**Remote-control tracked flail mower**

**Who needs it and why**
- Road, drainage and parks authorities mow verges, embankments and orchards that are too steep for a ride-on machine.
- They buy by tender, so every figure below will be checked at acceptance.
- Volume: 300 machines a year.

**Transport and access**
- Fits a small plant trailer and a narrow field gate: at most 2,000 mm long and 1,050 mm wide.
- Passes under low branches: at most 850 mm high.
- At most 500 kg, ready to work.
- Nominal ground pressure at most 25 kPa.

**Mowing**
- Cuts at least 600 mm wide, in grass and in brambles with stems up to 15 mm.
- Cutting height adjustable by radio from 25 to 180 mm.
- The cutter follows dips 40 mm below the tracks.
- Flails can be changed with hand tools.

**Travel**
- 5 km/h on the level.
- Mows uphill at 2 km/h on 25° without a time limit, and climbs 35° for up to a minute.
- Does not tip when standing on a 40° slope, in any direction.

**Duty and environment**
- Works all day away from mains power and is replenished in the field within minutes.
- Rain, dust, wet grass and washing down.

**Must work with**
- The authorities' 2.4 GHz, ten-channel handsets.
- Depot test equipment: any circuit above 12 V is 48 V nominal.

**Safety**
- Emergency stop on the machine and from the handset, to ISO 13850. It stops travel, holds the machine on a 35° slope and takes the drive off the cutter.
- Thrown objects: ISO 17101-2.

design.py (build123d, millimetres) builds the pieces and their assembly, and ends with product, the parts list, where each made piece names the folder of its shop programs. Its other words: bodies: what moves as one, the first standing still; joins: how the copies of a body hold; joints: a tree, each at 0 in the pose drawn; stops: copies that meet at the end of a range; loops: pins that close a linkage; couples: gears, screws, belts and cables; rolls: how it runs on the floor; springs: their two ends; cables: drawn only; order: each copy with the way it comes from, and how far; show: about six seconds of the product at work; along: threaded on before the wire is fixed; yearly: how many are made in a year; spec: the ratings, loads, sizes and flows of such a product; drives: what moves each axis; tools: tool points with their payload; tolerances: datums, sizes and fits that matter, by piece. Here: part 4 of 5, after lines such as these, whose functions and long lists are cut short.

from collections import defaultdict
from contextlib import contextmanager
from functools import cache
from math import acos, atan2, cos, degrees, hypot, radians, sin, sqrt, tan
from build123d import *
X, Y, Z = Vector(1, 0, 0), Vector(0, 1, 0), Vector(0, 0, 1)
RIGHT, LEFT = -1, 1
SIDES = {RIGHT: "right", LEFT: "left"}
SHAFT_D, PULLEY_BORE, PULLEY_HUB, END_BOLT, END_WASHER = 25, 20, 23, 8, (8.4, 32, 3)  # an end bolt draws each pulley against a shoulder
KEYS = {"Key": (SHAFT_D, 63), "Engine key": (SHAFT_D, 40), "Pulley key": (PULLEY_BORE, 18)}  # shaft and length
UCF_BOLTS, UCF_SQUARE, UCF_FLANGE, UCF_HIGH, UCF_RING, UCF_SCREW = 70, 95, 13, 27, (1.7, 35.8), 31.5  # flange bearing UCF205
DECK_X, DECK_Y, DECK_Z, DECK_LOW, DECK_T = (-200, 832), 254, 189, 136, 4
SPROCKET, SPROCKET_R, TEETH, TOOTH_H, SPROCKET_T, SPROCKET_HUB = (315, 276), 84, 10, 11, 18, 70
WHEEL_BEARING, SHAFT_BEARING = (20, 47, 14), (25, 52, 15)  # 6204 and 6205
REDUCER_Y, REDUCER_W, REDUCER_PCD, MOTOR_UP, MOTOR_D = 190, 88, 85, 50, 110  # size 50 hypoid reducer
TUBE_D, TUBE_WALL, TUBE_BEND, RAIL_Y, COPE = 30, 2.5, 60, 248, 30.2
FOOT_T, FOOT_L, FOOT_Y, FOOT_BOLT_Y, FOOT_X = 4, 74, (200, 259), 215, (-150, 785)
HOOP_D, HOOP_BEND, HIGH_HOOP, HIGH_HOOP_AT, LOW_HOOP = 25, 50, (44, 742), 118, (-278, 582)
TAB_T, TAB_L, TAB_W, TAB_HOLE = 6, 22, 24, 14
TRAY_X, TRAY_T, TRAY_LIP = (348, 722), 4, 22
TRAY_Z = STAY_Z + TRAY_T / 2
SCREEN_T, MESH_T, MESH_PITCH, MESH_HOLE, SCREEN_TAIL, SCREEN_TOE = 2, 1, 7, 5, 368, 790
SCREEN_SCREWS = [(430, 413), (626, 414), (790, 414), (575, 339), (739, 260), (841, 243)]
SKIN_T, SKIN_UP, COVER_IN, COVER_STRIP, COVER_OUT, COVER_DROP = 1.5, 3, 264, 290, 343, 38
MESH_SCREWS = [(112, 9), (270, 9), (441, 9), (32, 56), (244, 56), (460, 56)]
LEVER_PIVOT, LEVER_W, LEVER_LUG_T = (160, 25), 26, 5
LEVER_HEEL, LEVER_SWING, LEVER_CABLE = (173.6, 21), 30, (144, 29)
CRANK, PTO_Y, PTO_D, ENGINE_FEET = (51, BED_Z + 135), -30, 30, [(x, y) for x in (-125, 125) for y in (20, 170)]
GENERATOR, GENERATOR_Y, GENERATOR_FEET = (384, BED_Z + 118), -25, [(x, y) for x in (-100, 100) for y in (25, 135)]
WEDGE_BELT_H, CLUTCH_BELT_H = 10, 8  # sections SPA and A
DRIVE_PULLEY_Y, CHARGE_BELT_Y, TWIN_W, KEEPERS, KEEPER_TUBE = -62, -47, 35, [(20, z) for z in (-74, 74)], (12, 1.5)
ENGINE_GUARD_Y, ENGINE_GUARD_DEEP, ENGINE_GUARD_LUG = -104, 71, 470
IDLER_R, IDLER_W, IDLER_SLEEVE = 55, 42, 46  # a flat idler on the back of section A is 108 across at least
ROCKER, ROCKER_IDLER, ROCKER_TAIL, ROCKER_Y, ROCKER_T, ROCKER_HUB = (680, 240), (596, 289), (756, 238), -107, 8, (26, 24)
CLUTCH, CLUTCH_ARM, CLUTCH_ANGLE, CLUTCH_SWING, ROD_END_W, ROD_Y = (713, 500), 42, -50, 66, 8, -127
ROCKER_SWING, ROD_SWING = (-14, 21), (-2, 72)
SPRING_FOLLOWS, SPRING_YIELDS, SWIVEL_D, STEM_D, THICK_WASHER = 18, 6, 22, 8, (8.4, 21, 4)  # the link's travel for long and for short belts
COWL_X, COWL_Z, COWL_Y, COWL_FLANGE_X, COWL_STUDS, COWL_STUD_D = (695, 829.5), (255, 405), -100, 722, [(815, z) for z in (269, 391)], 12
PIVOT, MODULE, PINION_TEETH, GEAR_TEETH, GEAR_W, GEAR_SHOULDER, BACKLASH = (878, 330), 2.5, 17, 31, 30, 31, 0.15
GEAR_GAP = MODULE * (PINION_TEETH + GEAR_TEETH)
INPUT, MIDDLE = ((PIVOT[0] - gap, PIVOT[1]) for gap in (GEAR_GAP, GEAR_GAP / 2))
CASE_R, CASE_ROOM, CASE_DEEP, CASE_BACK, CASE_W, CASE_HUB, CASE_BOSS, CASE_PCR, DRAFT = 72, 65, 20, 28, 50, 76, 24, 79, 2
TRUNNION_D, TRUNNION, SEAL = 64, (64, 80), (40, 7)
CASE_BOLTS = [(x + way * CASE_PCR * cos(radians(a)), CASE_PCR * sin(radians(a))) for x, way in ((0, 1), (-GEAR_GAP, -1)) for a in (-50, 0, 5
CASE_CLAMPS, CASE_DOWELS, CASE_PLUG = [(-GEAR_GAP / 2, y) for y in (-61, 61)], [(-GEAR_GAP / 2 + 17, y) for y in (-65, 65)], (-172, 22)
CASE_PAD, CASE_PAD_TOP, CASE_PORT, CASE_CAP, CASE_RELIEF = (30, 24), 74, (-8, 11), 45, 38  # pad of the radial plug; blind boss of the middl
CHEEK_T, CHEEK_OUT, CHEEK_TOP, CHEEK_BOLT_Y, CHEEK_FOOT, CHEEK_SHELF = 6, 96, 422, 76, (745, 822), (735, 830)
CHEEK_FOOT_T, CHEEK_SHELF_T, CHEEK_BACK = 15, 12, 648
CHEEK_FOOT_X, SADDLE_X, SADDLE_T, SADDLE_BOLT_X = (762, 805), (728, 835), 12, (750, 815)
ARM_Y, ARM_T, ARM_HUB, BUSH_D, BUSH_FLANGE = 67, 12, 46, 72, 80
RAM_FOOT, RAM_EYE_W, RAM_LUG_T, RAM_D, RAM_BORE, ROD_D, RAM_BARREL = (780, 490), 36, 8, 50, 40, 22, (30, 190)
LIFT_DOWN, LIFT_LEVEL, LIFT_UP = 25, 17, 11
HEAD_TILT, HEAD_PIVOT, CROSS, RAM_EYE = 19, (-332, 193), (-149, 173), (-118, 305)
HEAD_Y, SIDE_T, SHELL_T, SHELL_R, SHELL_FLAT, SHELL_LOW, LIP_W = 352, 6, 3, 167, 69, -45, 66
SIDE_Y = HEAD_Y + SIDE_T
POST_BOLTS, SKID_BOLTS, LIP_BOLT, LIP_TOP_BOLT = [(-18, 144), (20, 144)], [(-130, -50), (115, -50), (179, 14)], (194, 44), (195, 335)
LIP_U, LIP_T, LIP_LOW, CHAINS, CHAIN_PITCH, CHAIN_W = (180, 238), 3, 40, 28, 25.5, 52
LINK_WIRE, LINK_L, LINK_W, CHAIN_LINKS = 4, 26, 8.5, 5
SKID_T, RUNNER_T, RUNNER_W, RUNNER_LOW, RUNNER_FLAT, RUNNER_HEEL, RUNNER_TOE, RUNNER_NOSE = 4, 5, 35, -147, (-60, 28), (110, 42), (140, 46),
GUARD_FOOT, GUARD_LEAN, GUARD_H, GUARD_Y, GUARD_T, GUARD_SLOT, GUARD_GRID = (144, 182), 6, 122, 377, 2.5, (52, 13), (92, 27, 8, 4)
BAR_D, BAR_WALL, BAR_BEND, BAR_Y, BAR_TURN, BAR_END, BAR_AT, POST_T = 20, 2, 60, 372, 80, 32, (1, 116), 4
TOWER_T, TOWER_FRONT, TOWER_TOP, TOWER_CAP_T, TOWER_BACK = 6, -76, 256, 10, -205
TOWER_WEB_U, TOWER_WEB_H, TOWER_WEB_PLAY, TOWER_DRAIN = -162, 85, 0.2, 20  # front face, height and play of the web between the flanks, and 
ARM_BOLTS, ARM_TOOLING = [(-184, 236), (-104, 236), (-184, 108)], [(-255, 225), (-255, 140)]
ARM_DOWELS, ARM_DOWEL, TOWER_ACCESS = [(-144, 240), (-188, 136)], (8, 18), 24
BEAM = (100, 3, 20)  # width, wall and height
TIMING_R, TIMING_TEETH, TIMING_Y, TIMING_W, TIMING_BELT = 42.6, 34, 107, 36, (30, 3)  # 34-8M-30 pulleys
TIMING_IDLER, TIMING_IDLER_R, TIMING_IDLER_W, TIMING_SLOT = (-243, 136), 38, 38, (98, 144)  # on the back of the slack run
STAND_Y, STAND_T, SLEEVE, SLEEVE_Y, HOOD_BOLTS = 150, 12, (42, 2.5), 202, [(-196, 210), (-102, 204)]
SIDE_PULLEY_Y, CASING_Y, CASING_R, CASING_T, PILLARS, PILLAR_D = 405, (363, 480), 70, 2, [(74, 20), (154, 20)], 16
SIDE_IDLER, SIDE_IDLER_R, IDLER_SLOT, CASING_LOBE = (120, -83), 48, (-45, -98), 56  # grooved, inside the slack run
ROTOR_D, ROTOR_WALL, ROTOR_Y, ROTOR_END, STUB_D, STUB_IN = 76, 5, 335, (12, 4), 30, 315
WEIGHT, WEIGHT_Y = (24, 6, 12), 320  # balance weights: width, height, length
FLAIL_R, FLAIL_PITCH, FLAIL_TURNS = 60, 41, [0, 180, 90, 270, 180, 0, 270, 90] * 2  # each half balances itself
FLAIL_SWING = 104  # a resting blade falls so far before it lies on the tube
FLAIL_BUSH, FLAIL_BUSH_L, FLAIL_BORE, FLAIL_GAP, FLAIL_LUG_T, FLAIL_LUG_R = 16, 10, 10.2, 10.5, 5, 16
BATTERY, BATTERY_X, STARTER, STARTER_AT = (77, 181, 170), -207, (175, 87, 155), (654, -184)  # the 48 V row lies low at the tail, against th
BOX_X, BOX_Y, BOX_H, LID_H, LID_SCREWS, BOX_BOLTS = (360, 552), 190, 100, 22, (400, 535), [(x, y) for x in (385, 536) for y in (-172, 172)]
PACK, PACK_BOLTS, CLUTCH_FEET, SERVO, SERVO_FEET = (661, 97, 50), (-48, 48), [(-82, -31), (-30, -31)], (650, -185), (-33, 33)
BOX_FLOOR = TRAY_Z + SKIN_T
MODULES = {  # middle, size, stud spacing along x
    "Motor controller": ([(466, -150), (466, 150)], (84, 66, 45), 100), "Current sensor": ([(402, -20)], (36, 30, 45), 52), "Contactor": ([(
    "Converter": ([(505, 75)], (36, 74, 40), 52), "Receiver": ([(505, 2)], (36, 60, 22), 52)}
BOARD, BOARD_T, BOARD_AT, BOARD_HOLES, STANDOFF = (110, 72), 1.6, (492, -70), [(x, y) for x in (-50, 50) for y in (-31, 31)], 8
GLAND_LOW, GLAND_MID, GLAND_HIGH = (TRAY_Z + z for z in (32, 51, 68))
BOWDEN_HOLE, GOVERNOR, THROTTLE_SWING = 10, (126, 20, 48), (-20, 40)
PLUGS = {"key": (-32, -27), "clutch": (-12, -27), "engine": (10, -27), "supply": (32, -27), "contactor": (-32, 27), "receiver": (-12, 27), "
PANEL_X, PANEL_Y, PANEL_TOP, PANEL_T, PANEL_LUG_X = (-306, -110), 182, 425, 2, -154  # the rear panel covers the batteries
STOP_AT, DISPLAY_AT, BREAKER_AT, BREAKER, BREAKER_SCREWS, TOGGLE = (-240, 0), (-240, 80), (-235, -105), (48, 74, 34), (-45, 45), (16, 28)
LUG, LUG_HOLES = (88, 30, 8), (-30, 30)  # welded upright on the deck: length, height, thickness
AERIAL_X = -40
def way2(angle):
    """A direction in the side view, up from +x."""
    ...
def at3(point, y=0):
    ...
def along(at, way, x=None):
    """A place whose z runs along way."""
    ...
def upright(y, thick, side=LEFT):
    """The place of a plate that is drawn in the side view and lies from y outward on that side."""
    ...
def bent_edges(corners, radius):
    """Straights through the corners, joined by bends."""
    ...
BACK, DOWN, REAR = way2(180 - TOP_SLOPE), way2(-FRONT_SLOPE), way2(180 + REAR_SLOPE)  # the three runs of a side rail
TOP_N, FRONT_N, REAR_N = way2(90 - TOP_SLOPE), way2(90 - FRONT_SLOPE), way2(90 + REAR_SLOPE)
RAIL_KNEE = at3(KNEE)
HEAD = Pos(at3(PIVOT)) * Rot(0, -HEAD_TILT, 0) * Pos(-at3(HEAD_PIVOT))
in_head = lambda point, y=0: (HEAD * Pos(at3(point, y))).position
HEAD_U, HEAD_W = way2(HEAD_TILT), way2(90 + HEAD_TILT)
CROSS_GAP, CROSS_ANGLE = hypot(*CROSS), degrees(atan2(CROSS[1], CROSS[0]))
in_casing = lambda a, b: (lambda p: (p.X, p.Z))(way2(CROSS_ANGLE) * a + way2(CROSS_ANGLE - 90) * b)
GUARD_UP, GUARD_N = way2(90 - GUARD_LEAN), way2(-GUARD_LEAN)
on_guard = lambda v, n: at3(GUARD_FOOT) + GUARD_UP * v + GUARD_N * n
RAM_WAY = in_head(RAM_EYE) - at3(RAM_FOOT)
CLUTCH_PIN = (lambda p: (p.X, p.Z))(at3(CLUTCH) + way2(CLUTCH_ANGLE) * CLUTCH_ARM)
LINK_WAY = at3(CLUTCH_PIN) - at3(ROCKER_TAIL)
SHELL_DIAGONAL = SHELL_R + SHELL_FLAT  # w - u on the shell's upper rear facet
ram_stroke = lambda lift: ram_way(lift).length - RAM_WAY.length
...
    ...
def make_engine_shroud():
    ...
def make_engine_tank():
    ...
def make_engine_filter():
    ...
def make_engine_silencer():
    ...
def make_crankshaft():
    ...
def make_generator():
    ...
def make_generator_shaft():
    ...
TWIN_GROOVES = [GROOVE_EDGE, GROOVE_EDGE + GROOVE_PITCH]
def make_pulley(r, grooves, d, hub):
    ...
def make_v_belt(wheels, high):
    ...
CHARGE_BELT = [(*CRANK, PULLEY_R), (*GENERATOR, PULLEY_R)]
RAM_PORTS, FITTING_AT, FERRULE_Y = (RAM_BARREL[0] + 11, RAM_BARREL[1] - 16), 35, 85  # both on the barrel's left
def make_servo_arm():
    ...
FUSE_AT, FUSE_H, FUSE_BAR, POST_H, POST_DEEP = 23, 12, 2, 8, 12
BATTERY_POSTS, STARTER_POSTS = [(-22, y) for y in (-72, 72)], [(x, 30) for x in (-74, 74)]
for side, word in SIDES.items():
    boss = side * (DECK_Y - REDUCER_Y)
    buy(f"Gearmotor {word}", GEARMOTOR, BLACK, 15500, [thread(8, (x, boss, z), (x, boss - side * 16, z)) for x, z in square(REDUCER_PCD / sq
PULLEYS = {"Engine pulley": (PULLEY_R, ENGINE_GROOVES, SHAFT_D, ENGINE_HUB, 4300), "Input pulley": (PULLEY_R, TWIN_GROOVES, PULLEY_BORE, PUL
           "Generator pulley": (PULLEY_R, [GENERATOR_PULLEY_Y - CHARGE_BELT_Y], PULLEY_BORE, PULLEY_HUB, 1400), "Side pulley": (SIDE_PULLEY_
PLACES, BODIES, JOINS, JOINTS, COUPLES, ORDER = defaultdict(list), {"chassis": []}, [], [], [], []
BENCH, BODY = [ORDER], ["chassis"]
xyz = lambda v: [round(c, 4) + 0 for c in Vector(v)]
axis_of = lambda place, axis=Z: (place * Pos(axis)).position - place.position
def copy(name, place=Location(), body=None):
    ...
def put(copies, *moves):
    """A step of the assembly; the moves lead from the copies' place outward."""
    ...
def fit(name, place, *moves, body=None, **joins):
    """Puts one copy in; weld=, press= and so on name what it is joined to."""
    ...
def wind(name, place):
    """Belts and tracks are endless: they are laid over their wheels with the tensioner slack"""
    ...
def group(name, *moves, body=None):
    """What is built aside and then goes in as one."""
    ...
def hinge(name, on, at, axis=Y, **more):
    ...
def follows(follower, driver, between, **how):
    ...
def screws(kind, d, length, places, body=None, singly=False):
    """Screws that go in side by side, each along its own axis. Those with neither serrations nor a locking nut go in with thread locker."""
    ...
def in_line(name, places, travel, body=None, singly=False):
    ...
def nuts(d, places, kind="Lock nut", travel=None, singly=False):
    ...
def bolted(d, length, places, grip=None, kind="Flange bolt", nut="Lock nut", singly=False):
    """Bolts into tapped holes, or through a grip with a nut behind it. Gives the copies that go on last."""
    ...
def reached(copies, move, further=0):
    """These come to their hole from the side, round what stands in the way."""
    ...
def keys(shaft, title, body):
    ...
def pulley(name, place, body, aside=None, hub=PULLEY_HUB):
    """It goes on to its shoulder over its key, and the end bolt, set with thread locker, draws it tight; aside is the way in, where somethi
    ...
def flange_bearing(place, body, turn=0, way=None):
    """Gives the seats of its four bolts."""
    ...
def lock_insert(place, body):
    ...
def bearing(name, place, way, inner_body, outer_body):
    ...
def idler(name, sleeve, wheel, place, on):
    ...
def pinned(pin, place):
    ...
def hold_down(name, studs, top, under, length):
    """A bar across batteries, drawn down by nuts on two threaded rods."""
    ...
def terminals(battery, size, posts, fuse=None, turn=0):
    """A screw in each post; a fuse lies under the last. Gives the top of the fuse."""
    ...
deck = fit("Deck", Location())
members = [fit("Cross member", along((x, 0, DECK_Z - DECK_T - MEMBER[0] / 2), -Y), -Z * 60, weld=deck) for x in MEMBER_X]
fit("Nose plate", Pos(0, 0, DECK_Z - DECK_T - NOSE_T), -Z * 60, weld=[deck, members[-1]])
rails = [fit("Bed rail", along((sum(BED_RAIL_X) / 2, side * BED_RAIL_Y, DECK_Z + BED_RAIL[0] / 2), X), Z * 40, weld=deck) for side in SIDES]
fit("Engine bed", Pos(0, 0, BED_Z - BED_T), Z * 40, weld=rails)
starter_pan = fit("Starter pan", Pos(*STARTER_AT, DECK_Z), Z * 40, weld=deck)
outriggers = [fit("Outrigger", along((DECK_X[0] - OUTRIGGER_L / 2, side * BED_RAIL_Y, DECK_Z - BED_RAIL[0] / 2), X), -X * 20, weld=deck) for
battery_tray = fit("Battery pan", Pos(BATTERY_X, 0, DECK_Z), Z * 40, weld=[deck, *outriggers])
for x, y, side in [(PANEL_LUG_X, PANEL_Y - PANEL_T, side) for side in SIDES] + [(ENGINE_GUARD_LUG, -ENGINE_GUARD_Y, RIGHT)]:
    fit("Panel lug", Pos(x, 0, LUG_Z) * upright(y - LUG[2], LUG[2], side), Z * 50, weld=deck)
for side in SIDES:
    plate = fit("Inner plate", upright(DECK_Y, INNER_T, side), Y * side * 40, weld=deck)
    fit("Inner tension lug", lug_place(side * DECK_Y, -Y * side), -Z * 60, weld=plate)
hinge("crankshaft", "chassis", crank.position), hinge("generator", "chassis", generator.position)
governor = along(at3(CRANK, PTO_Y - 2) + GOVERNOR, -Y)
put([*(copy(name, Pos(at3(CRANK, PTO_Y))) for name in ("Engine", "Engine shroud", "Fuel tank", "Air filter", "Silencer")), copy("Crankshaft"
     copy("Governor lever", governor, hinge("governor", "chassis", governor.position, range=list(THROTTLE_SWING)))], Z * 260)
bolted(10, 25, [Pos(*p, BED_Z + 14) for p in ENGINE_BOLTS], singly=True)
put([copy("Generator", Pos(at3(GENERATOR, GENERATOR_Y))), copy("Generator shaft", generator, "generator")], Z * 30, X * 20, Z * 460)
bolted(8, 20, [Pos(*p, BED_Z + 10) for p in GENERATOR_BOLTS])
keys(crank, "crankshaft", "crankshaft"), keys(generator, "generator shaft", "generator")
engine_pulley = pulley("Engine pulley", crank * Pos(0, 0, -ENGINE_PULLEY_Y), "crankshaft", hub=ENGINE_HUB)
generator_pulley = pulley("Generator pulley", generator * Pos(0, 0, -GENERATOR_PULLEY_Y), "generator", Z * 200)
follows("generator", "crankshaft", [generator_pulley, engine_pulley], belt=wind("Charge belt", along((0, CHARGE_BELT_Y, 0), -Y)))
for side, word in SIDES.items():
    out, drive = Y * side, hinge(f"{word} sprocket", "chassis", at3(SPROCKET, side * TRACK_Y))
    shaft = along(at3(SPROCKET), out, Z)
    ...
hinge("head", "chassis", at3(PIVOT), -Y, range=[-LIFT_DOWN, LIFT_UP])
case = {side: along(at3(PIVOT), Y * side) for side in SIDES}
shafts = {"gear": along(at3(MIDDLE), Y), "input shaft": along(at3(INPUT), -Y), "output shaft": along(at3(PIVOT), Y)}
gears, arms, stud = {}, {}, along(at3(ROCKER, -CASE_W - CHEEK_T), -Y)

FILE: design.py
with group("gearbox", Z * 260):
    halves = {RIGHT: fit("Gearbox half", case[RIGHT])}
    with group("gear train", Y * 140):  # the three go in together, in mesh
        for title, place in shafts.items():
            with group(title, *[place.position - at3(MIDDLE)] * bool(gears), body=hinge(title, "chassis", place.position)):
                gears[title] = fit(title.capitalize(), place)
                for end in (Y, -Y):
                    inner, _ = bearing("Shaft bearing", along(place.position + end * CASE_DEEP, end), end * 130, title, "chassis")
                    JOINS.append([inner, gears[title], "press"])
    for p in CASE_DOWELS:
        fit("Dowel", case[RIGHT] * Pos(*p, -10), Y * 15, press=halves[RIGHT])
    halves[LEFT] = fit("Gearbox half", case[LEFT], Y * 150)  # on liquid sealant
    bolted(6, 70, [case[RIGHT] * Pos(*p, CASE_EAR_H) for p in CASE_CLAMPS], 2 * CASE_EAR_H)
    for side, word in SIDES.items():
        out = Y * side
        fit("Shaft seal", case[side] * Pos(0, 0, TRUNNION[1] - SEAL[1]), out * 75, press=halves[side])
        fit("Shaft seal" if side == RIGHT else "Seal cap", case[side] * Pos(-GEAR_GAP, 0, CASE_W - SEAL[1]), out * 60, press=halves[side])
        fit("Level plug", case[side] * Pos(*CASE_PLUG, CASE_EAR_H), out * 30)
        fit("Breather plug" if side == RIGHT else "Drain plug", case[side] * along((CASE_PORT[0], CASE_PAD_TOP, CASE_PORT[1]), Y), -Z * side * 30)
        with group(f"{word} cheek", out * 100):
            cheek = fit("Cheek", upright(CASE_W, CHEEK_T, side))
            for name, z in (("Cheek foot", DECK_Z), ("Cheek shelf", CHEEK_TOP - CHEEK_SHELF_T)):
                fit(name, Pos(0, side * CHEEK_BOLT_Y, z), out * 20, weld=cheek)
            if side == RIGHT:
                fit("Rocker stud", stud, out * 10, weld=cheek)
                for p in COWL_STUDS:
                    fit("Cowl stud", along(at3(p, -CASE_W - CHEEK_T), out), out * 50, weld=cheek)
    bolted(8, 120, [case[RIGHT] * Pos(*p, CASE_W + CHEEK_T) for p in CASE_BOLTS], 2 * (CASE_W + CHEEK_T), "Hex bolt", "Flange nut")
    for side, word in SIDES.items():
        with group(f"{word} lift arm", Y * side * 85, body="head"):
            arms[side] = fit("Lift arm", HEAD * upright(ARM_Y, ARM_T, side))
            fit("Lift bush", along(at3(PIVOT, side * ARM_Y), Y * side), -Y * side * 20, press=arms[side])
    with group("saddle", Z * 30):
        saddle = fit("Saddle", Pos(0, 0, CHEEK_TOP))
        for side in SIDES:
            fit("Saddle lug", Pos(at3(RAM_FOOT)) * upright(RAM_SPAN / 2 - RAM_LUG_T, RAM_LUG_T, side), Z * 20, weld=saddle)
    bolted(10, 25, [Pos(*p, CHEEK_TOP + SADDLE_T) for p in SADDLE_BOLTS])
    for title, place in shafts.items():
        keys(place, title, title)
    input_pulley = pulley("Input pulley", shafts["input shaft"] * Pos(0, 0, -DRIVE_PULLEY_Y), "input shaft")
    output_pulley = pulley("Plain timing pulley", shafts["output shaft"] * Pos(0, 0, TIMING_Y), "output shaft")
    with group("rocker", -Y * 40, body=hinge("rocker", "chassis", at3(ROCKER, ROCKER_Y), -Y, range=list(ROCKER_SWING))):
        rocker = fit("Rocker", along((0, ROCKER_Y, 0), -Y))
        fit("Rocker hub", stud * Pos(0, 0, STUD_SEAT), Y * 30, weld=rocker)
        roller = idler("clutch idler", "Idler sleeve", "Idler roller", along(at3(ROCKER_IDLER, ROCKER_Y), Y), "rocker")
        bolted(10, 70, [along(at3(ROCKER_IDLER, ROCKER_Y - ROCKER_T), -Y)], ROCKER_T + IDLER_SLEEVE)
    pinned(ROCKER_STUD, stud)
bolted(10, 30, [Pos(*p, DECK_Z + CHEEK_FOOT_T) for p in CHEEK_BOLTS])
follows("gear", "output shaft", [gears["gear"], gears["output shaft"]], ratio=-PINION_TEETH / GEAR_TEETH)
follows("input shaft", "gear", [gears["input shaft"], gears["gear"]], ratio=-GEAR_TEETH / PINION_TEETH)

# Drive belts and clutch linkage
belts = [wind("Drive belt", along((0, DRIVE_PULLEY_Y - z, 0), -Y)) for z in TWIN_GROOVES]
follows("crankshaft", "input shaft", [engine_pulley, input_pulley], belt=belts[0])
follows("clutch idler", "input shaft", [roller, input_pulley], belt=belts[0], crossed=True)
keepers = [along((CRANK[0] + x, ENGINE_GUARD_Y, CRANK[1] + z), -Y) for x, z in KEEPERS]
with group("engine guard", -Y * 25, -X * 95, Z * 40, -X * 700):
    guard = fit("Engine guard", Location())
    for place in keepers:  # just off the belts' backs, they make the slack belts stand clear of the engine's pulley
        fit("Belt keeper", place * Rot(180, 0, 0), Y * 20, weld=guard)
bolted(8, 90, [place * Pos(0, 0, SKIN_T) for place in keepers], kind="Hex bolt")
bolted(8, 12, [along((ENGINE_GUARD_LUG + LUG_HOLES[0], ENGINE_GUARD_Y - SKIN_T, LUG_BOLT_Z), -Y)])
fit("Pulley cowl", Location(), -Y * 30, X * 110, -Y * 100)
bolted(6, 12, [along(at3(p, COWL_Y - SKIN_T), -Y) for p in COWL_STUDS])
clutch, link = along(at3(CLUTCH, CRANK_Y), -Y, way2(CLUTCH_ANGLE)), along(at3(ROCKER_TAIL, ROD_Y), LINK_WAY, Y.cross(LINK_WAY))
swivel = along(at3(ROCKER_TAIL, ROCKER_Y - ROCKER_T), Y, LINK_WAY)
hinge("clutch", "chassis", clutch.position, -Y, range=[0, CLUTCH_SWING])
hinge("link rod", "clutch", at3(CLUTCH_PIN, ROD_Y), range=list(ROD_SWING))
JOINTS.append({"name": "swivel", "type": "slide", "on": "link rod", "moves": "swivel", "at": xyz(link.position), "axis": xyz(LINK_WAY.normalized()), "range": [-SPRING_FOLLOWS, SPRING_YIELDS]})
with group("clutch link", -Y * 20, body="link rod"):  # the crank presses the idler on through the spring, and lifts it off by the stop nut
    stem = fit("Spring stem", link)
    fit("Clutch spring", link * Pos(0, 0, SPRING_SEAT), axis_of(link, -Z) * 140)
    spring_seat = fit("Thick washer", link * Pos(0, 0, SWIVEL_D / 2), axis_of(link, -Z) * 60, body="swivel")
    fit("Swivel", swivel, axis_of(link, -Z) * 60, body="swivel")
    stop_washer, = nuts(6, [link * along((0, 0, STEM_STOP), -Z)], "Washer", 14)
    nuts(6, [link * along((0, 0, STEM_STOP - 1.6), -Z)])
    fit("Link rod", link * Pos(0, 0, LINK_WAY.length), axis_of(link) * 12)
BODY.append("swivel"), pinned(SWIVEL, swivel * Rot(0, 0, 90)), BODY.pop()

# Starter battery
starter = Pos(*STARTER_AT, DECK_Z + SKIN_T)
fit("Starter liner", Pos(*STARTER_AT, DECK_Z), Z * 30, glue=starter_pan)
fit("Starter battery", starter, Z * 260)
hold_down("Starter bar", STARTER_BOLTS, DECK_Z + SKIN_T + STARTER[2], DECK_Z - DECK_T, 200)
BOARD_FUSE = terminals(starter, STARTER, STARTER_POSTS, "Board fuse")

# The 48 V batteries, and the rear panel over them with stop button, voltmeter and isolator
fit("Battery liner", Pos(BATTERY_X, 0, DECK_Z), Z * 30, glue=battery_tray)
batteries = [Pos(BATTERY_X, (i - 1.5) * BATTERY[0], DECK_Z + SKIN_T) * Rot(0, 0, 90 if i % 2 else -90) for i in range(4)]
for place in batteries:
    fit("Battery", place, Z * 22, -X * 220)
hold_down("Battery bar", BATTERY_BOLTS, DECK_Z + SKIN_T + BATTERY[2], DECK_Z - DECK_T, 215)
MAIN_FUSE = [terminals(place, BATTERY, BATTERY_POSTS, "Main fuse" * (i == 0), 180) for i, place in enumerate(batteries)][0]
on_panel = lambda p, y=0: Pos(p[0], p[1] + y, PANEL_TOP)
with group("rear panel", -X * 220):
    fit("Rear panel", Location())
    for name, p in (("Stop button", STOP_AT), ("Display", DISPLAY_AT)):
        fit(name, on_panel(p), Z * 45)
        fit("Panel nut M22", on_panel(p) * along((0, 0, -PANEL_T), -Z), -Z * 45)
    fit("Breaker", on_panel(BREAKER_AT) * Pos(0, 0, -PANEL_T), -Z * 30)
    bolted(5, 16, [on_panel(BREAKER_AT, y) for y in BREAKER_SCREWS], PANEL_T + 3, "Button screw")
bolted(8, 12, [along((PANEL_LUG_X + x, side * PANEL_Y, LUG_BOLT_Z), Y * side) for side in SIDES for x in LUG_HOLES])

# Head
FLUNG_OUT = {}
on_side = lambda p, side, y=SIDE_Y: HEAD * along(at3(p, side * y), Y * side)
hinge("rotor", "head", in_head((0, 0))), hinge("cross shaft", "head", in_head(CROSS))
with group("head", HEAD_U * 200, body="head"):
    shell = fit("Shell", HEAD)
    facet = way2(135) * (SHELL_DIAGONAL / sqrt(2) - SHELL_T - BEAM[2] / 2)
    beam = fit("Shell beam", HEAD * along(facet, Y, way2(45)), axis_of(HEAD, way2(-45)) * 60, -HEAD_W * 200, weld=shell)
    plates = {side: fit(f"Side plate {word}", HEAD * upright(HEAD_Y, SIDE_T, side), Y * side * 30, weld=[shell, beam]) for side, word in SIDES.items()}
    tower = fit("Tower", HEAD, HEAD_W * 120, weld=shell)
    fit("Tower web", HEAD * along((TOWER_WEB_U - TOWER_T, 0, TOWER_WEB_U + SHELL_DIAGONAL), X), HEAD_W * 200, weld=[tower, shell])
    cap = fit("Tower cap", HEAD * Pos(0, 0, TOWER_TOP), HEAD_W * 30, weld=tower)
    for side in SIDES:
        fit("Tower lug", HEAD * Pos(at3(RAM_EYE)) * upright(RAM_SPAN / 2 - RAM_LUG_T, RAM_LUG_T, side), HEAD_W * 30, weld=cap)
    fit("Bearing stand", HEAD * upright(STAND_Y, STAND_T), HEAD_W * 120, weld=shell)
    fit("Shaft sleeve", on_side(CROSS, LEFT, SLEEVE_Y), HEAD_W * 120, weld=plates[LEFT])
    for p in PILLARS:
        fit("Pillar", on_side(in_casing(*p), LEFT), Y * 30, weld=plates[LEFT])

    with group("rotor", -HEAD_W * 260, body="rotor"):
        # After welding, the journals are turned between centres, and the rotor is balanced with its flails on
        tube = fit("Rotor tube", on_side((0, 0), LEFT, -ROTOR_Y))
        for side, stub in ((RIGHT, "Idle stub"), (LEFT, "Drive stub")):
            end = fit("Rotor end", on_side((0, 0), side, ROTOR_Y), Y * side * 20, weld=tube)
            fit(stub, on_side((0, 0), side, 0), Y * side * 40, weld=end)
        stations = [HEAD * along((0, (i - (len(FLAIL_TURNS) - 1) / 2) * FLAIL_PITCH, 0), Y, way2(turn)) for i, turn in enumerate(FLAIL_TURNS)]
        for station in stations:
            for z in (FLAIL_GAP / 2, -FLAIL_GAP / 2 - FLAIL_LUG_T):
                fit("Flail lug", station * Pos(0, 0, z), axis_of(station, X) * 30, weld=tube)
        for side, turn in zip(SIDES, (FLAIL_TURNS[0], FLAIL_TURNS[-1])):
            fit("Balance weight", HEAD * along(Y * side * WEIGHT_Y, Y * side, -way2(turn)), axis_of(HEAD, -way2(turn)) * 30, weld=tube)
        for i, station in enumerate(stations, 1):
            hang = max(-FLAIL_SWING, min(FLAIL_SWING, (FLAIL_TURNS[i - 1] + HEAD_TILT + 270) % 360 - 180))
            pivot = station * Pos(FLAIL_R, 0, 0) * Rot(0, 0, hang)
            FLUNG_OUT.update({f"flail {i}{letter}": -hang for letter in "ab"})
            with group(f"flail {i}", axis_of(station, X) * 50):
                fit("Flail bush", pivot * Pos(0, 0, -FLAIL_BUSH_L / 2))
                for way, letter in ((Z, "a"), (-Z, "b")):
                    fit("Flail blade", pivot * along(way * 0.5, way) * BLADE_EYE.inverse(), axis_of(pivot, way) * 10, body=hinge(f"flail {i}{letter}", "rotor", pivot.position, slack=True))
        bolted(10, 35, [station * Pos(FLAIL_R, 0, FLAIL_GAP / 2 + FLAIL_LUG_T) for station in stations], FLAIL_GAP + 2 * FLAIL_LUG_T, singly=True)
    for side in SIDES:
        inner_nuts = bolted(10, 30, flange_bearing(on_side((0, 0), side), "rotor"), UCF_FLANGE + SIDE_T, "Hex bolt", "Flange nut")
        reached([inner_nuts[1 if side == RIGHT else 2]], Z * 80)
        lock_insert(on_side((0, 0), side), "rotor")
    housing = f"Bearing housing-{len(PLACES['Bearing housing']) - 1}"
    fit("Bearing cap", on_side((0, 0), RIGHT, SIDE_Y + UCF_HIGH - 3), -Y * 30, press=housing)
    fit("Nipple cap", on_side((0, 0), RIGHT) * NIPPLE * Pos(0, 0, 4), axis_of(on_side((0, 0), RIGHT) * NIPPLE) * 12, press=housing)

    cross = on_side(CROSS, LEFT, 0) * Rot(0, 0, 180)
    feet = flange_bearing(cross * Pos(0, 0, STAND_Y + STAND_T), "cross shaft", 45, HEAD_W * 160)
    nuts(10, feet, "Washer", singly=True)
    bolted(10, 25, [foot * Pos(0, 0, 2) for foot in feet], kind="Hex bolt", singly=True)
    bolted(10, 30, flange_bearing(cross * Pos(0, 0, SIDE_Y), "cross shaft", 45), UCF_FLANGE + SIDE_T, "Hex bolt", "Flange nut")
    fit("Cross shaft", cross, Y * 340, body="cross shaft")
    for y in (STAND_Y + STAND_T, SIDE_Y):
        lock_insert(cross * Pos(0, 0, y), "cross shaft")
    keys(cross, "cross shaft", "cross shaft"), keys(on_side((0, 0), LEFT, 0), "drive stub", "rotor")
    timing_pulley = pulley("Timing pulley", cross * along((0, 0, TIMING_Y + TIMING_W), -Z), "cross shaft", HEAD_W * 200)
    side_pulleys = [pulley("Side pulley", place * Pos(0, 0, SIDE_PULLEY_Y), body) for place, body in ((cross, "cross shaft"), (on_side((0, 0), LEFT, 0), "rotor"))]
    belts = [wind("Rotor belt", HEAD * along((0, SIDE_PULLEY_Y + z, 0), -Y)) for z in TWIN_GROOVES]
    follows("cross shaft", "rotor", side_pulleys, belt=belts[0])
    seat = on_side(in_casing(*SIDE_IDLER), LEFT)
    with group("side idler", axis_of(HEAD, way2(CROSS_ANGLE - 90)) * 45, Y * 120):  # it goes in after the belts, and is pushed out along its slot until they are taut
        fit("Idler spacer", seat)
        roller = idler("side idler", "Side idler sleeve", "Side idler", seat * Pos(0, 0, IDLER_SPACER[2]), "head")
    reached(screws("Flange bolt", 10, 110, [seat * along((0, 0, -SIDE_T), -Z)]), -HEAD_W * 220)
    nuts(10, [seat * Pos(0, 0, IDLER_SPACER[2] + IDLER_SLEEVE)])
    follows("side idler", "rotor", [roller, side_pulleys[1]], belt=belts[0])
    timing_idler = idler("timing idler", "Timing idler sleeve", "Timing idler", HEAD * along(at3(TIMING_IDLER, STAND_Y), -Y), "head")
    bolted(10, 75, [on_side(TIMING_IDLER, LEFT, STAND_Y + STAND_T)], STAND_T + IDLER_SLEEVE)

    for side, word in SIDES.items():
        with group(f"{word} skid", Y * side * 150):
            plate = fit("Skid plate", HEAD * upright(SIDE_Y, SKID_T, side))
            fit("Runner", HEAD * upright(SIDE_Y - SKID_T, RUNNER_W, side), -HEAD_W * 60, weld=plate)
        bolted(8, 20, [on_side(p, side, SIDE_Y + SKID_T) for p in SKID_BOLTS], SIDE_T + SKID_T)
    with group("chain lip", HEAD_W * 60):
        fit("Chain lip", HEAD)
        put([copy("Chain", Pos(in_head((LIP_U[1], CHAIN_W), y))) for y in CHAIN_Y], HEAD_U * 60)
        bolted(6, 16, [HEAD * along((LIP_U[1] + LINK_WIRE, y, CHAIN_W), X) for y in CHAIN_Y], LINK_WIRE + LIP_T)
    bolted(8, 16, [HEAD * Pos(LIP_TOP_BOLT[0], side * LIP_TOP_BOLT[1], LIP_W + LIP_T) for side in SIDES], LIP_T + SHELL_T)
    bolted(8, 20, [on_side(LIP_BOLT, side, SIDE_Y + LIP_T) for side in SIDES], LIP_T + SIDE_T)
    with group("push guard", HEAD_W * 120):
        plate = fit("Guard plate", HEAD * along(on_guard(GUARD_H / 2, -GUARD_T), GUARD_N))
        for v in BAR_AT:
            fit("Guard bar", HEAD * along(on_guard(v, -GUARD_T - BAR_D / 2), GUARD_UP, GUARD_N), axis_of(HEAD, -GUARD_N) * 30, weld=plate)
        for side in SIDES:
            fit("Guard post", HEAD * upright(SIDE_Y, POST_T, side), -HEAD_U * 200, weld=plate)
    for p in POST_BOLTS:
        reached(bolted(8, 20, [on_side(p, side, SIDE_Y + POST_T) for side in SIDES], POST_T + SIDE_T), -HEAD_U * (p[0] + 58))
    with group("belt casing", Y * 130):
        face = fit("Casing face", HEAD * upright(CASING_Y[1], CASING_T))
        fit("Casing band", HEAD * along((0, CASING_Y[1], 0), -Y), -Y * 30, weld=face)
    bolted(8, 16, [on_side(in_casing(*p), LEFT, CASING_Y[1] + CASING_T) for p in PILLARS])
BODY.append("head")
for side in SIDES:
    for p in ARM_DOWELS:
        fit("Arm dowel", on_side(p, side, ARM_Y - TOWER_T), Y * side * 20, press=arms[side])
reached(bolted(12, 35, [on_side(p, side, ARM_Y + ARM_T) for p in ARM_BOLTS for side in SIDES], ARM_T + TOWER_T, "Hex bolt", singly=True)[2:4], -HEAD_U * 115)
timing_belt = wind("Timing belt", HEAD * along((0, TIMING_Y + TIMING_W / 2, 0), -Y))
follows("output shaft", "cross shaft", [output_pulley, timing_pulley], belt=timing_belt)
follows("timing idler", "cross shaft", [timing_idler, timing_pulley], belt=timing_belt, crossed=True)
with group("belt hood", HEAD_W * 160):
    belt_hood = fit("Belt hood", HEAD)
    for p in HOOD_BOLTS:
        fit("Clinch nut M6", HEAD * along(at3(p, STAND_Y - SHELL_T), -Y), -Y * 10, press=belt_hood)
bolted(6, 20, [on_side(p, LEFT, STAND_Y + STAND_T) for p in HOOD_BOLTS])
BODY.pop()

# Lift cylinder
ram = along(at3(RAM_FOOT), RAM_WAY, Y.cross(RAM_WAY))
hinge("ram barrel", "chassis", at3(RAM_FOOT), range=sorted(round(ram_swing(lift), 1) for lift in (LIFT_UP, -LIFT_DOWN)))
JOINTS.append({"name": "ram rod", "type": "slide", "on": "ram barrel", "moves": "ram rod", "at": xyz(at3(RAM_FOOT)), "axis": xyz(RAM_WAY.normalized()),
               "range": [round(ram_stroke(lift), 2) for lift in (LIFT_UP, -LIFT_DOWN)]})
put([copy("Ram barrel", ram, "ram barrel"), copy("Ram rod", ram, "ram rod"),
     *(copy("Hose fitting", ram * along((0, FITTING_AT, z), Y), "ram barrel") for z in RAM_PORTS)], Z * 80)
for eye, body in ((at3(RAM_FOOT), "chassis"), (in_head(RAM_EYE), "head")):
    BODY.append(body)
    fit("Ram pin", along(eye + Y * RAM_SPAN / 2, -Y), Y * 80)
    pinned(RAM_PIN, along(eye + Y * RAM_SPAN / 2, -Y))
    BODY.pop()

# Cage, welded, with its screens
AERIAL = along((AERIAL_X, RAIL_Y + HOOP_D / 2 + TAB_HOLE, LOW_HOOP[1] + TAB_T / 2), Z, Y)
LEVER_PLACE = along(RAIL_KNEE + Y * RAIL_Y, Y, BACK)

with group("cage", Z * 560):
    rails = {RIGHT: fit("Side rail", Pos(0, -RAIL_Y, 0))}
    cross_tube = fit("Cross tube", Location(), Y * 60, weld=rails[RIGHT])
    rails[LEFT] = fit("Side rail", Pos(0, RAIL_Y, 0), Y * 60, weld=cross_tube)
    hoops = [fit(name, Location(), REAR_N * 80, weld=list(rails.values())) for name in ("High hoop", "Low hoop")]
    stays = {side: fit("Stay", Pos(0, side * RAIL_Y, 0), -Z * 60, Y * side * 60, weld=rails[side]) for side in SIDES}
    tray = fit("Tray", Location(), -Z * 60, weld=list(stays.values()))
    for p in TRAY_NUTS:
        fit("Weld nut", along((*p, TRAY_Z - TRAY_T), -Z), -Z * 20, weld=tray)
    for side in SIDES:
        for x in FOOT_X:
            fit("Cage foot", Pos(x, side * RAIL_Y, DECK_Z) * Rot(0, 0, 90 - 90 * side), -Z * 20, weld=rails[side])
        for place in cover_tabs(side) + hood_tabs(side):
            fit("Tab", place, axis_of(place, X) * 20, weld=rails[side])
        fit("Screen", upright(RAIL_Y - SCREEN_T / 2, SCREEN_T, side), Y * side * 40, weld=[rails[side], stays[side]])
        fit("Screen mesh", upright(RAIL_Y - SCREEN_T / 2 - MESH_T, MESH_T, side), -Y * side * 30)
        reached(bolted(5, 10, [along(at3(p, side * (RAIL_Y + SCREEN_T / 2)), Y * side) for p in SCREEN_SCREWS], SCREEN_T + MESH_T, "Button screw"), -Y * side * 20)
    fit("Tab", AERIAL, Y * 20, weld=hoops[1])
    fit("Lever lug", LEVER_PLACE, TOP_N * 20, weld=rails[LEFT])
bolted(8, 16, [Pos(*p, DECK_Z + FOOT_T) for p in FOOT_BOLTS[:4]], FOOT_T + DECK_T, nut="Flange nut", singly=True)
reached(bolted(8, 20, [Pos(*p, DECK_Z + FOOT_T) for p in FOOT_BOLTS[4:]], singly=True)[:2], X * 20)
fit("Aerial", AERIAL, Z * 20)

# Power pack, clutch actuator and throttle servo on the tray
fit("Power pack", Pos(*PACK[:2], TRAY_Z), Z * 55, -Y * 30, Z * 230)
bolted(8, 16, [Pos(PACK[0] + x, PACK[1], TRAY_Z + 6) for x in PACK_BOLTS])
with group("clutch actuator", Z * 280):
    put([copy("Clutch actuator", Pos(at3(CLUTCH, CLUTCH_FACE))), copy("Clutch shaft", clutch, "clutch")])
    fit("Clutch crank", clutch, -Y * 15, body="clutch")
    screws("Flange bolt", 6, 12, [clutch * Pos(0, 0, ROCKER_T)], "clutch")
bolted(8, 16, [Pos(*p, TRAY_Z + 4) for p in CLUTCH_BOLTS])
fit("Shoulder screw", along(at3(CLUTCH_PIN, CRANK_Y - ROCKER_T), -Y), -Y * 22, X * 20, body="clutch")
horn = along((SERVO[0] + 12, SERVO[1] - 16, TRAY_Z + 32), -Y)
put([copy("Throttle servo", Pos(*SERVO, TRAY_Z)), copy("Servo arm", horn, hinge("throttle", "chassis", horn.position, range=list(THROTTLE_SWING)))], Z * 280)
COUPLES.append({"follows": "governor", "drive": "throttle", "ratio": 1, "cable": True})
bolted(4, 8, [Pos(*p, TRAY_Z + 3) for p in SERVO_SCREWS], kind="Button screw")

# Control box: it is fitted out on the bench, and goes on with four bolts
with group("control box", Z * 150, X * 30, Z * 200):
    box = fit("Control box", Location())
    for side in SIDES:
        for x in LID_SCREWS:
            fit("Clinch nut M4", along((x, side * (BOX_Y - SKIN_T), LID_SCREW_Z), -Y * side), -Y * side * 10, press=box)
    for x, y in BOARD_HOLES:
        fit("Standoff", Pos(BOARD_AT[0] + x, BOARD_AT[1] + y, TRAY_Z), -Z * 12, press=box)
    for p in MODULE_STUDS:
        fit("Stud", Pos(*p, TRAY_Z), -Z * 15, press=box)
    fit("Interlock board", Pos(*BOARD_AT, TRAY_Z + STANDOFF), Z * 110)
    bolted(3, 6, [Pos(BOARD_AT[0] + x, BOARD_AT[1] + y, TRAY_Z + STANDOFF + BOARD_T) for x, y in BOARD_HOLES], kind="Button screw")
    for name, (middles, _, _) in MODULES.items():
        in_line(name, [Pos(*p, BOX_FLOOR) for p in middles], 110)
    nuts(4, [Pos(*p, BOX_FLOOR + 3) for p in MODULE_STUDS])
    for place, d in GLANDS.values():
        fit(f"Gland M{d}", place, axis_of(place) * 12)
        fit(f"Gland nut M{d}", place * along((0, 0, -SKIN_T), -Z), axis_of(place, -Z) * 10)
bolted(8, 16, [Pos(*p, BOX_FLOOR) for p in BOX_BOLTS])
with group("control lid", Z * 40):
    lid = fit("Control lid", Location())
    fit("Lid gasket", Pos(0, 0, TRAY_Z + BOX_H), -Z * 30, glue=lid)
bolted(4, 8, [along((x, side * (BOX_Y + LID_GAP), LID_SCREW_Z), Y * side) for side in SIDES for x in LID_SCREWS], kind="Button screw")

# Covers and hood
for side, word in SIDES.items():
    shoulder, out = Location(mesh_plane(side)), Y * side
    with group(f"{word} cover", out * 110):
        front = fit(f"Front cover {word}", Location())
        fit(f"Rear cover {word}", Location(), REAR * 60, weld=front)
        fit("Cover mesh", shoulder * (Pos(0, 0, -SKIN_T - MESH_T) if side == LEFT else Pos(0, 0, -SKIN_T) * Rot(180, 0, 0)), axis_of(shoulder, -Z) * 15)
        bolted(4, 8, [shoulder * Pos(s, side * v) for s, v in MESH_SCREWS], SKIN_T + MESH_T, "Button screw")
        if side == LEFT:
            fit("Small grommet", LEVER_HOLE * Rot(180, 0, 0), TOP_N * 10, snap=front)
            fit("Key switch", KEY_SWITCH, TOP_N * 30)
            fit("Panel nut M12", KEY_SWITCH * along((0, 0, -SKIN_T), -Z, Y), -TOP_N * 25)
    bolted(6, 8, [tab * Pos(0, 0, SKIN_T) for tab in cover_tabs(side)], kind="Button screw")
fit("Hood", Location(), (TOP_N + FRONT_N).normalized() * 150)
bolted(6, 8, [tab * Pos(0, 0, SKIN_T) for side in SIDES for tab in hood_tabs(side)], kind="Button screw")
fit("Hand lever", LEVER_PLACE, TOP_N * 40, body=hinge("hand lever", "chassis", (LEVER_PLACE * Pos(*LEVER_PIVOT)).position, -Y, range=[0, LEVER_SWING], holds_by="hand"))
bolted(6, 35, [LEVER_PLACE * Pos(*LEVER_PIVOT, LEVER_W / 2 + 0.2)], LEVER_W + 0.4)



CABLES = []


def cable(d, colour, *points, first="chassis", last="chassis"):
    """Each point is a place, or a place and the cable's direction there."""
    points = [tuple(p) for p in points]
    at = [Vector(p[0] if len(p) == 2 else p) for p in points]
    ways = [Vector(p[1]) if len(p) == 2 else (at[i] - at[i - 1]).normalized() + (at[i + 1] - at[i]).normalized() for i, p in enumerate(points)]
    bodies = [first, *["chassis"] * (len(points) - 2), last]
    CABLES.append({"d": d, "finish": f"{colour} rubber", "through": [[body, xyz(p), xyz(way.normalized())] for body, p, way in zip(bodies, at, ways)]})


def route(d, colour, *corners, **bodies):
    """Straights through the corners, joined by bends of three and a half diameters."""
    at = [Vector(c) for c in corners]
    turns = [b for a, b, c in zip(at, at[1:], at[2:]) if (b - a).get_angle(c - b) > 0.01]
    edges = bent_edges([at[0], *turns, at[-1]], 3.5 * d)
    stops = [(edge, t) for edge in edges for t in (0, 0.5)[:1 + (edge.geom_type == GeomType.CIRCLE and edge.length > 3 * d)]] + [(edges[-1], 1)]
    cable(d, colour, *[(edge @ t, edge % t) for edge, t in stops], **bodies)


def gland(name, out=0):
    """A point on a gland's axis, so far outside the wall."""
    return (GLANDS[name][0] * Pos(0, 0, out)).position


def plug(name, z, aside=0):
    """From a plug of the board straight up to a height."""
    at = Vector(BOARD_AT[0] + PLUGS[name][0] + aside, BOARD_AT[1] + PLUGS[name][1])
    return at + Z * (TRAY_Z + STANDOFF + BOARD_T), at + Z * z


def module(name, face, across=0, z=0, i=0):
    """A terminal on a side of a module: across is its place along that side."""
    middles, size, _ = MODULES[name]
    return Vector(middles[i][0] + face.X * size[0] / 2, across, z) if face.X else Vector(across, middles[i][1] + face.Y * size[1] / 2, z)


def lid_of(name, x, y, z, i=0):
    """From the top of a module straight up to a height."""
    middles, size, _ = MODULES[name]
    at = Vector(middles[i][0] + x, middles[i][1] + y)
    return at + Z * (BOX_FLOOR + size[2]), at + Z * z


def inside_wall(name, title, i=0):
    """Where the axis of a gland meets a module."""
    at = gland(name)
    return module(title, axis_of(GLANDS[name][0]), at.Y, at.Z, i)


def lane(name, start, end):
    """Along the deck, on the right."""
    y, d = LANES[name]
    return [Vector(x, y, DECK_Z + d / 2) for x in (start, end)]


post = lambda battery, size, p: (battery * Pos(*p, size[2] + POST_H / 2)).position
POSTS = [[post(place, BATTERY, p) for p in BATTERY_POSTS] for place in batteries]  # minus, plus
MINUS, PLUS = (post(starter, STARTER, p) for p in STARTER_POSTS)
MAIN_D, BRANCH_D, STARTER_D, LOOM_D = 8, 6, 7, 10
LANES = {"starter plus": (-120, STARTER_D), "starter minus": (-129, STARTER_D), "plus": (-138, MAIN_D), "minus": (-150, MAIN_D), "stop": (-162, 5)}
ENGINE_AT, RISE_X, DROP_X, BREAKER_X, SCREW_TOP = at3(CRANK, PTO_Y), 232, GENERATOR[0] - 80, BREAKER_AT[0] + BREAKER[0] / 2, Z * (POST_H / 2 + BUTTON_HEAD[5][1])
MC, UPPER = "Motor controller", [GLAND_HIGH + z for z in (-13, -8, 8, 13, 20)]

# 48 V: series links, main leads, contactor, controllers, motors, generator, power pack, converter and voltmeter
for (minus, _), (_, plus) in zip(POSTS, POSTS[1:]):
    route(MAIN_D, "black", minus + Y * 6, plus - Y * 6)
route(MAIN_D, "red", MAIN_FUSE, MAIN_FUSE + Z * 29, (BREAKER_X, MAIN_FUSE.Y, MAIN_FUSE.Z + 29))
route(MAIN_D, "red", (BREAKER_X, LANES["plus"][0], 410), (-75, LANES["plus"][0], 410), *lane("plus", -75, RISE_X), (RISE_X, -138, 380), (RISE_X, -112, GLAND_LOW), gland("plus", 62),
      gland("plus", -42), module("Current sensor", -Y, 402, GLAND_LOW))
route(MAIN_D, "black", POSTS[-1][0] + X * 6, POSTS[-1][0] + X * 37, (-98, LANES["minus"][0], POSTS[-1][0].Z), *lane("minus", -98, RISE_X), (RISE_X, -150, GLAND_LOW), gland("minus", 62), inside_wall("minus", MC))
route(MAIN_D, "red", module("Current sensor", Y, 402, GLAND_LOW), module("Contactor", -Y, 402, GLAND_LOW))
for i, (y, face) in enumerate(((36, Y), (56, -Y))):
    route(BRANCH_D, "red", module("Contactor", X, y, GLAND_LOW), (442, y, GLAND_LOW), module(MC, face, 442, GLAND_LOW, i))
route(MAIN_D, "black", module(MC, Y, 452, GLAND_LOW), module(MC, -Y, 452, GLAND_LOW, 1))
for i, (side, word) in enumerate(SIDES.items()):
    box = Vector(SPROCKET[0] + 110, side * REDUCER_Y, SPROCKET[1] + MOTOR_UP + 62)
    route(LOOM_D, "black", inside_wall(f"{word} motor", MC, i), gland(f"{word} motor", 64), box - X * 129, box)
for name, d, colour, title, i in (("generator plus", MAIN_D, "red", "Contactor", 0), ("generator minus", MAIN_D, "black", MC, 1), ("sensor", 4, "black", "Current sensor", 0)):
    route(d, colour, (DROP_X, gland(name).Y, GENERATOR[1] + 45), gland(name, BOX_X[0] - DROP_X), inside_wall(name, title, i))
route(BRANCH_D, "red", inside_wall("pack plus", "Contactor"), gland("pack plus", PACK[0] - 40 - BOX_X[1]))
route(BRANCH_D, "black", inside_wall("pack minus", MC, 1), gland("pack minus", PACK[0] - 34 - BOX_X[1]))
route(3, "red", module("Contactor", X, 60, UPPER[0]), *lid_of("Converter", -10, -15, UPPER[0])[::-1])
route(3, "black", module(MC, -Y, 470, 465, 1), (470, 100, 465), module("Converter", -X, 100, 465))
route(3, "red", (BREAKER_X, -80, 402), (BREAKER_X + 25, -80, 402), (BREAKER_X + 25, DISPLAY_AT[1], 402), (DISPLAY_AT[0] + 10, DISPLAY_AT[1], 402))
route(3, "black", POSTS[-1][0] + SCREW_TOP, (POSTS[-1][0].X, POSTS[-1][0].Y, 394), (DISPLAY_AT[0] + 10, DISPLAY_AT[1], 394))

# 12 V: starter leads, supply of the board, and its looms
route(STARTER_D, "red", PLUS + X * 6, PLUS + X * 34, (792, -126, 322), (842, -114, 262), (812, -114, DECK_Z + STARTER_D / 2), (640, -114, DECK_Z + STARTER_D / 2), *lane("starter plus", 540, -75),
      (-75, -120, CRANK[1] + 88), (-75, PTO_Y + 75, CRANK[1] + 88))
route(STARTER_D, "black", MINUS + (-4, 4.5, 0), (553, -124, MINUS.Z), *lane("starter minus", 553, -45), (-45, -129, 300), (-45, PTO_Y, 300))
for name, colour, aside, y, z, end in (("board plus", "red", -3, -232, 405, BOARD_FUSE), ("board minus", "black", 0, -227, 415, MINUS + SCREW_TOP)):
    at = gland(name)
    route(4, colour, *plug("supply", at.Z, aside), gland(name, -35), (at.X, y, at.Z), (690, y, at.Z), (740, y + 18, at.Z), (740, y + 18, z), (end.X, end.Y, z), end)
route(3, "red", *lid_of("Converter", 15, -25, UPPER[1]), (535, -43, UPPER[1]), *plug("supply", UPPER[1], 3.5)[::-1])
route(3, "black", *plug("contactor", UPPER[0]), (460, 28, UPPER[0]), module("Contactor", X, 28, UPPER[0]))
route(4, "black", *plug("receiver", 482), *lid_of("Receiver", -10, -14, 482)[::-1])
for i, side in enumerate(SIDES):
    route(3, "black", *lid_of("Receiver", -13, side * 4, UPPER[1]), *lid_of(MC, 20, -side * 20, UPPER[1], i)[::-1])
route(6, "black", *plug("engine", GLAND_HIGH), gland("engine", -105), gland("engine", 48), (BOX_X[0] - 48, gland("engine").Y, CRANK[1] + 38), ENGINE_AT + (135, 55, 38))
route(5, "black", *plug("valves", GLAND_HIGH), gland("valves", -32), gland("valves", PACK[0] - 34 - BOX_X[1]))
route(5, "black", *plug("clutch", GLAND_HIGH), gland("clutch", -42), gland("clutch", CLUTCH[0] - 98 - BOX_X[1]))
route(4, "black", *lid_of("Receiver", 10, -22, GLAND_MID), gland("servo", 40), (BOX_X[1] + 40, SERVO[1], TRAY_Z + 30), (SERVO[0] - 27, SERVO[1], TRAY_Z + 30))
route(5, "black", (STOP_AT[0] + 10, STOP_AT[1], 395), (-108, STOP_AT[1], 395), (-108, LANES["stop"][0], 395), *lane("stop", -108, RISE_X - 12), (RISE_X - 12, -162, 492), (280, -135, 492), gland("stop", 40),
      gland("stop", -30), (430, -80, UPPER[3]), *plug("stop", UPPER[3])[::-1])
route(4, "black", *plug("key", UPPER[4]), (gland("key").X, 110, UPPER[4]), gland("key", -40), gland("key", 45), (KEY_SWITCH * Pos(0, 0, -75)).position, (KEY_SWITCH * Pos(0, 0, -22)).position)
route(3.5, "black", *lid_of("Receiver", -10, 22, UPPER[2]), (gland("aerial").X, 110, UPPER[2]), gland("aerial", -40), gland("aerial", 36), (50, 224, 604), (-10, 244, 604), AERIAL.position + Vector(4.2, -4.2, 8))

# Bowden cables to governor and decompressor, and the hoses of the lift
start, end = (horn * Pos(-6, 28, 1.5)).position, (governor * Pos(6, 28, 1.5)).position
route(4, "black", start, start - X * 45, (550, -205, 466), (335, -205, 466), (262, -205, 452), (262, end.Y, 450), end + X * 45, end, first="throttle", last="governor")
on_rail = lambda s, h, y: (LEVER_PLACE * Pos(s, h, y)).position
cable(4, "black", (on_rail(LEVER_CABLE[0] - 2, 31, LEVER_W / 2), Y - TOP_N * 0.5), ((LEVER_HOLE * Pos(0, 0, 2)).position, -TOP_N), ((LEVER_HOLE * Pos(0, 0, -4)).position, -TOP_N), on_rail(190, -36, 14),
      (on_rail(400, -40, -32), BACK), (230, 208, 650), (100, 190, 626), (ENGINE_AT + (0, 155, 256), -Y), first="hand lever")
ports = [((ram * Pos(0, FERRULE_Y, z)).position, Y) for z in RAM_PORTS]
cable(12, "black", ports[0], ((858, 143, 469), (1, 0.5, -0.65)), ((875, 205, 399), (-1, 0.8, -1)), ((801, 210, 387), (-1, -0.5, 0.45)), ((770, 141, 459), (-0.3, -0.8, 1)),
      ((PACK[0] + 56, PACK[1] + 17, TRAY_Z + PACK[2]), -X), first="ram barrel")
cable(12, "black", ports[1], ((950, 200, 425), (-0.6, 0.9, -1)), ((878, 208, 378), (-1, -0.5, -0.2)), ((797, 112, 440), (-0.3, -0.6, 1)),
      ((PACK[0] + 56, PACK[1] - 17, TRAY_Z + PACK[2]), -X), first="ram barrel")


if __name__ == "__main__":
    assembly = Compound(children=[
        *[at * piece for piece in [make_deck()] for at in PLACES["Deck"]],  # Deck
        *[at * piece for piece in [make_cross_member()] for at in PLACES["Cross member"]],  # Cross member
        *[at * piece for piece in [make_nose_plate()] for at in PLACES["Nose plate"]],  # Nose plate
        *[at * piece for piece in [make_bed_rail()] for at in PLACES["Bed rail"]],  # Bed rail
        *[at * piece for piece in [make_engine_bed()] for at in PLACES["Engine bed"]],  # Engine bed
        *[at * piece for piece in [make_starter_pan()] for at in PLACES["Starter pan"]],  # Starter pan
        *[at * piece for piece in [make_outrigger()] for at in PLACES["Outrigger"]],  # Outrigger
        *[at * piece for piece in [make_battery_pan()] for at in PLACES["Battery pan"]],  # Battery pan
        *[at * piece for piece in [make_panel_lug()] for at in PLACES["Panel lug"]],  # Panel lug
        *[at * piece for piece in [make_inner_plate()] for at in PLACES["Inner plate"]],  # Inner plate
        *[at * piece for piece in [make_tension_lug()] for at in PLACES["Inner tension lug"]],  # Inner tension lug
        *[at * piece for piece in [make_engine()] for at in PLACES["Engine"]],  # Engine
        *[at * piece for piece in [make_engine_shroud()] for at in PLACES["Engine shroud"]],  # Engine shroud
        *[at * piece for piece in [make_engine_tank()] for at in PLACES["Fuel tank"]],  # Fuel tank
        *[at * piece for piece in [make_engine_filter()] for at in PLACES["Air filter"]],  # Air filter
        *[at * piece for piece in [make_engine_silencer()] for at in PLACES["Silencer"]],  # Silencer
        *[at * piece for piece in [make_crankshaft()] for at in PLACES["Crankshaft"]],  # Crankshaft
        *[at * piece for piece in [make_servo_arm()] for at in PLACES["Governor lever"]],  # Governor lever
        *[at * piece for piece in [make_flange_bolt(10, 25)] for at in PLACES["Flange bolt M10x25"]],  # Flange bolt M10x25
        *[at * piece for piece in [make_generator()] for at in PLACES["Generator"]],  # Generator
        *[at * piece for piece in [make_generator_shaft()] for at in PLACES["Generator shaft"]],  # Generator shaft
        *[at * piece for piece in [make_flange_bolt(8, 20)] for at in PLACES["Flange bolt M8x20"]],  # Flange bolt M8x20
        *[at * piece for piece in [make_key(*KEYS["Engine key"])] for at in PLACES["Engine key"]],  # Engine key
        *[at * piece for piece in [make_key(*KEYS["Pulley key"])] for at in PLACES["Pulley key"]],  # Pulley key
        *[at * piece for piece in [make_pulley(*PULLEYS["Engine pulley"][:4])] for at in PLACES["Engine pulley"]],  # Engine pulley
        *[at * piece for piece in [make_ring(*END_WASHER)] for at in PLACES["End washer"]],  # End washer
        *[at * piece for piece in [make_flange_bolt(8, 16)] for at in PLACES["Flange bolt M8x16"]],  # Flange bolt M8x16
        *[at * piece for piece in [make_pulley(*PULLEYS["Generator pulley"][:4])] for at in PLACES["Generator pulley"]],  # Generator pulley
        *[at * piece for piece in [make_v_belt(CHARGE_BELT, WEDGE_BELT_H)] for at in PLACES["Charge belt"]],  # Charge belt
        *[at * piece for piece in [make_gearmotor_right()] for at in PLACES["Gearmotor right"]],  # Gearmotor right
        *[at * piece for piece in [make_gearmotor_output()] for at in PLACES["Gearmotor output"]],  # Gearmotor output
        *[at * piece for piece in [make_sprocket_shaft()] for at in PLACES["Sprocket shaft"]],  # Sprocket shaft
        *[at * piece for piece in [make_key(*KEYS["Key"])] for at in PLACES["Key"]],  # Key
        *[at * piece for piece in [make_sprocket_hub()] for at in PLACES["Sprocket hub"]],  # Sprocket hub
        *[at * piece for piece in [make_sprocket()] for at in PLACES["Sprocket"]],  # Sprocket
        *[at * piece for piece in [make_set_screw(8, 10)] for at in PLACES["Set screw M8x10"]],  # Set screw M8x10
        *[at * piece for piece in [make_axle()] for at in PLACES["Axle"]],  # Axle
        *[at * piece for piece in [make_tension_yoke()] for at in PLACES["Tension yoke"]],  # Tension yoke
        *[at * piece for piece in [make_hex_bolt(10, 90)] for at in PLACES["Hex bolt M10x90"]],  # Hex bolt M10x90
        *[at * piece for piece in [make_nut(10, lock=False)] for at in PLACES["Nut M10"]],  # Nut M10
        *[at * piece for piece in [make_ring(17, 30, 3)] for at in PLACES["Washer M16"]],  # Washer M16
        *[at * piece for piece in [make_nut(16)] for at in PLACES["Lock nut M16"]],  # Lock nut M16
        *[at * piece for piece in [make_track_wheel()] for at in PLACES["Track wheel"]],  # Track wheel
        *[at * piece for piece in [make_inner_ring(WHEEL_BEARING)] for at in PLACES["Wheel bearing inner"]],  # Wheel bearing inner
        *[at * piece for piece in [make_outer_ring(WHEEL_BEARING)] for at in PLACES["Wheel bearing outer"]],  # Wheel bearing outer
        *[at * piece for piece in [make_bearing_spacer()] for at in PLACES["Bearing spacer"]],  # Bearing spacer
        *[at * piece for piece in [make_wheel_spacer()] for at in PLACES["Wheel spacer"]],  # Wheel spacer
        *[at * piece for piece in [make_tie_spacer()] for at in PLACES["Tie spacer"]],  # Tie spacer
        *[at * piece for piece in [make_track()] for at in PLACES["Track"]],  # Track
        *[at * piece for piece in [make_outer_plate_right()] for at in PLACES["Outer plate right"]],  # Outer plate right
        *[at * piece for piece in [make_tension_lug()] for at in PLACES["Outer tension lug"]],  # Outer tension lug
        *[at * piece for piece in [make_flange_housing()] for at in PLACES["Bearing housing"]],  # Bearing housing
        *[at * piece for piece in [make_flange_insert()] for at in PLACES["Bearing insert"]],  # Bearing insert
        *[at * piece for piece in [make_flange_bolt(8, 35)] for at in PLACES["Flange bolt M8x35"]],  # Flange bolt M8x35
        *[at * piece for piece in [make_ring(*THICK_WASHER)] for at in PLACES["Thick washer"]],  # Thick washer
        *[at * piece for piece in [make_nut(8)] for at in PLACES["Lock nut M8"]],  # Lock nut M8
        *[at * piece for piece in [make_set_screw(6, 6)] for at in PLACES["Set screw M6x6"]],  # Set screw M6x6
        *[at * piece for piece in [make_gearmotor_left()] for at in PLACES["Gearmotor left"]],  # Gearmotor left
        *[at * piece for piece in [make_outer_plate_left()] for at in PLACES["Outer plate left"]],  # Outer plate left
        *[at * piece for piece in [make_gearbox_half()] for at in PLACES["Gearbox half"]],  # Gearbox half
        *[at * piece for piece in [make_gear()] for at in PLACES["Gear"]],  # Gear
        *[at * piece for piece in [make_inner_ring(SHAFT_BEARING)] for at in PLACES["Shaft bearing inner"]],  # Shaft bearing inner
        *[at * piece for piece in [make_outer_ring(SHAFT_BEARING)] for at in PLACES["Shaft bearing outer"]],  # Shaft bearing outer
        *[at * piece for piece in [make_input_shaft()] for at in PLACES["Input shaft"]],  # Input shaft
        *[at * piece for piece in [make_output_shaft()] for at in PLACES["Output shaft"]],  # Output shaft
        *[at * piece for piece in [make_dowel(5, 20)] for at in PLACES["Dowel"]],  # Dowel
        *[at * piece for piece in [make_flange_bolt(6, 70)] for at in PLACES["Flange bolt M6x70"]],  # Flange bolt M6x70
        *[at * piece for piece in [make_nut(6)] for at in PLACES["Lock nut M6"]],  # Lock nut M6
        *[at * piece for piece in [make_ring(SHAFT_D, *SEAL)] for at in PLACES["Shaft seal"]],  # Shaft seal
        *[at * piece for piece in [make_oil_plug()] for at in PLACES["Level plug"]],  # Level plug
        *[at * piece for piece in [make_breather()] for at in PLACES["Breather plug"]],  # Breather plug
        *[at * piece for piece in [make_cheek()] for at in PLACES["Cheek"]],  # Cheek
        *[at * piece for piece in [make_cheek_foot()] for at in PLACES["Cheek foot"]],  # Cheek foot
        *[at * piece for piece in [make_cheek_shelf()] for at in PLACES["Cheek shelf"]],  # Cheek shelf
        *[at * piece for piece in [make_rocker_stud()] for at in PLACES["Rocker stud"]],  # Rocker stud
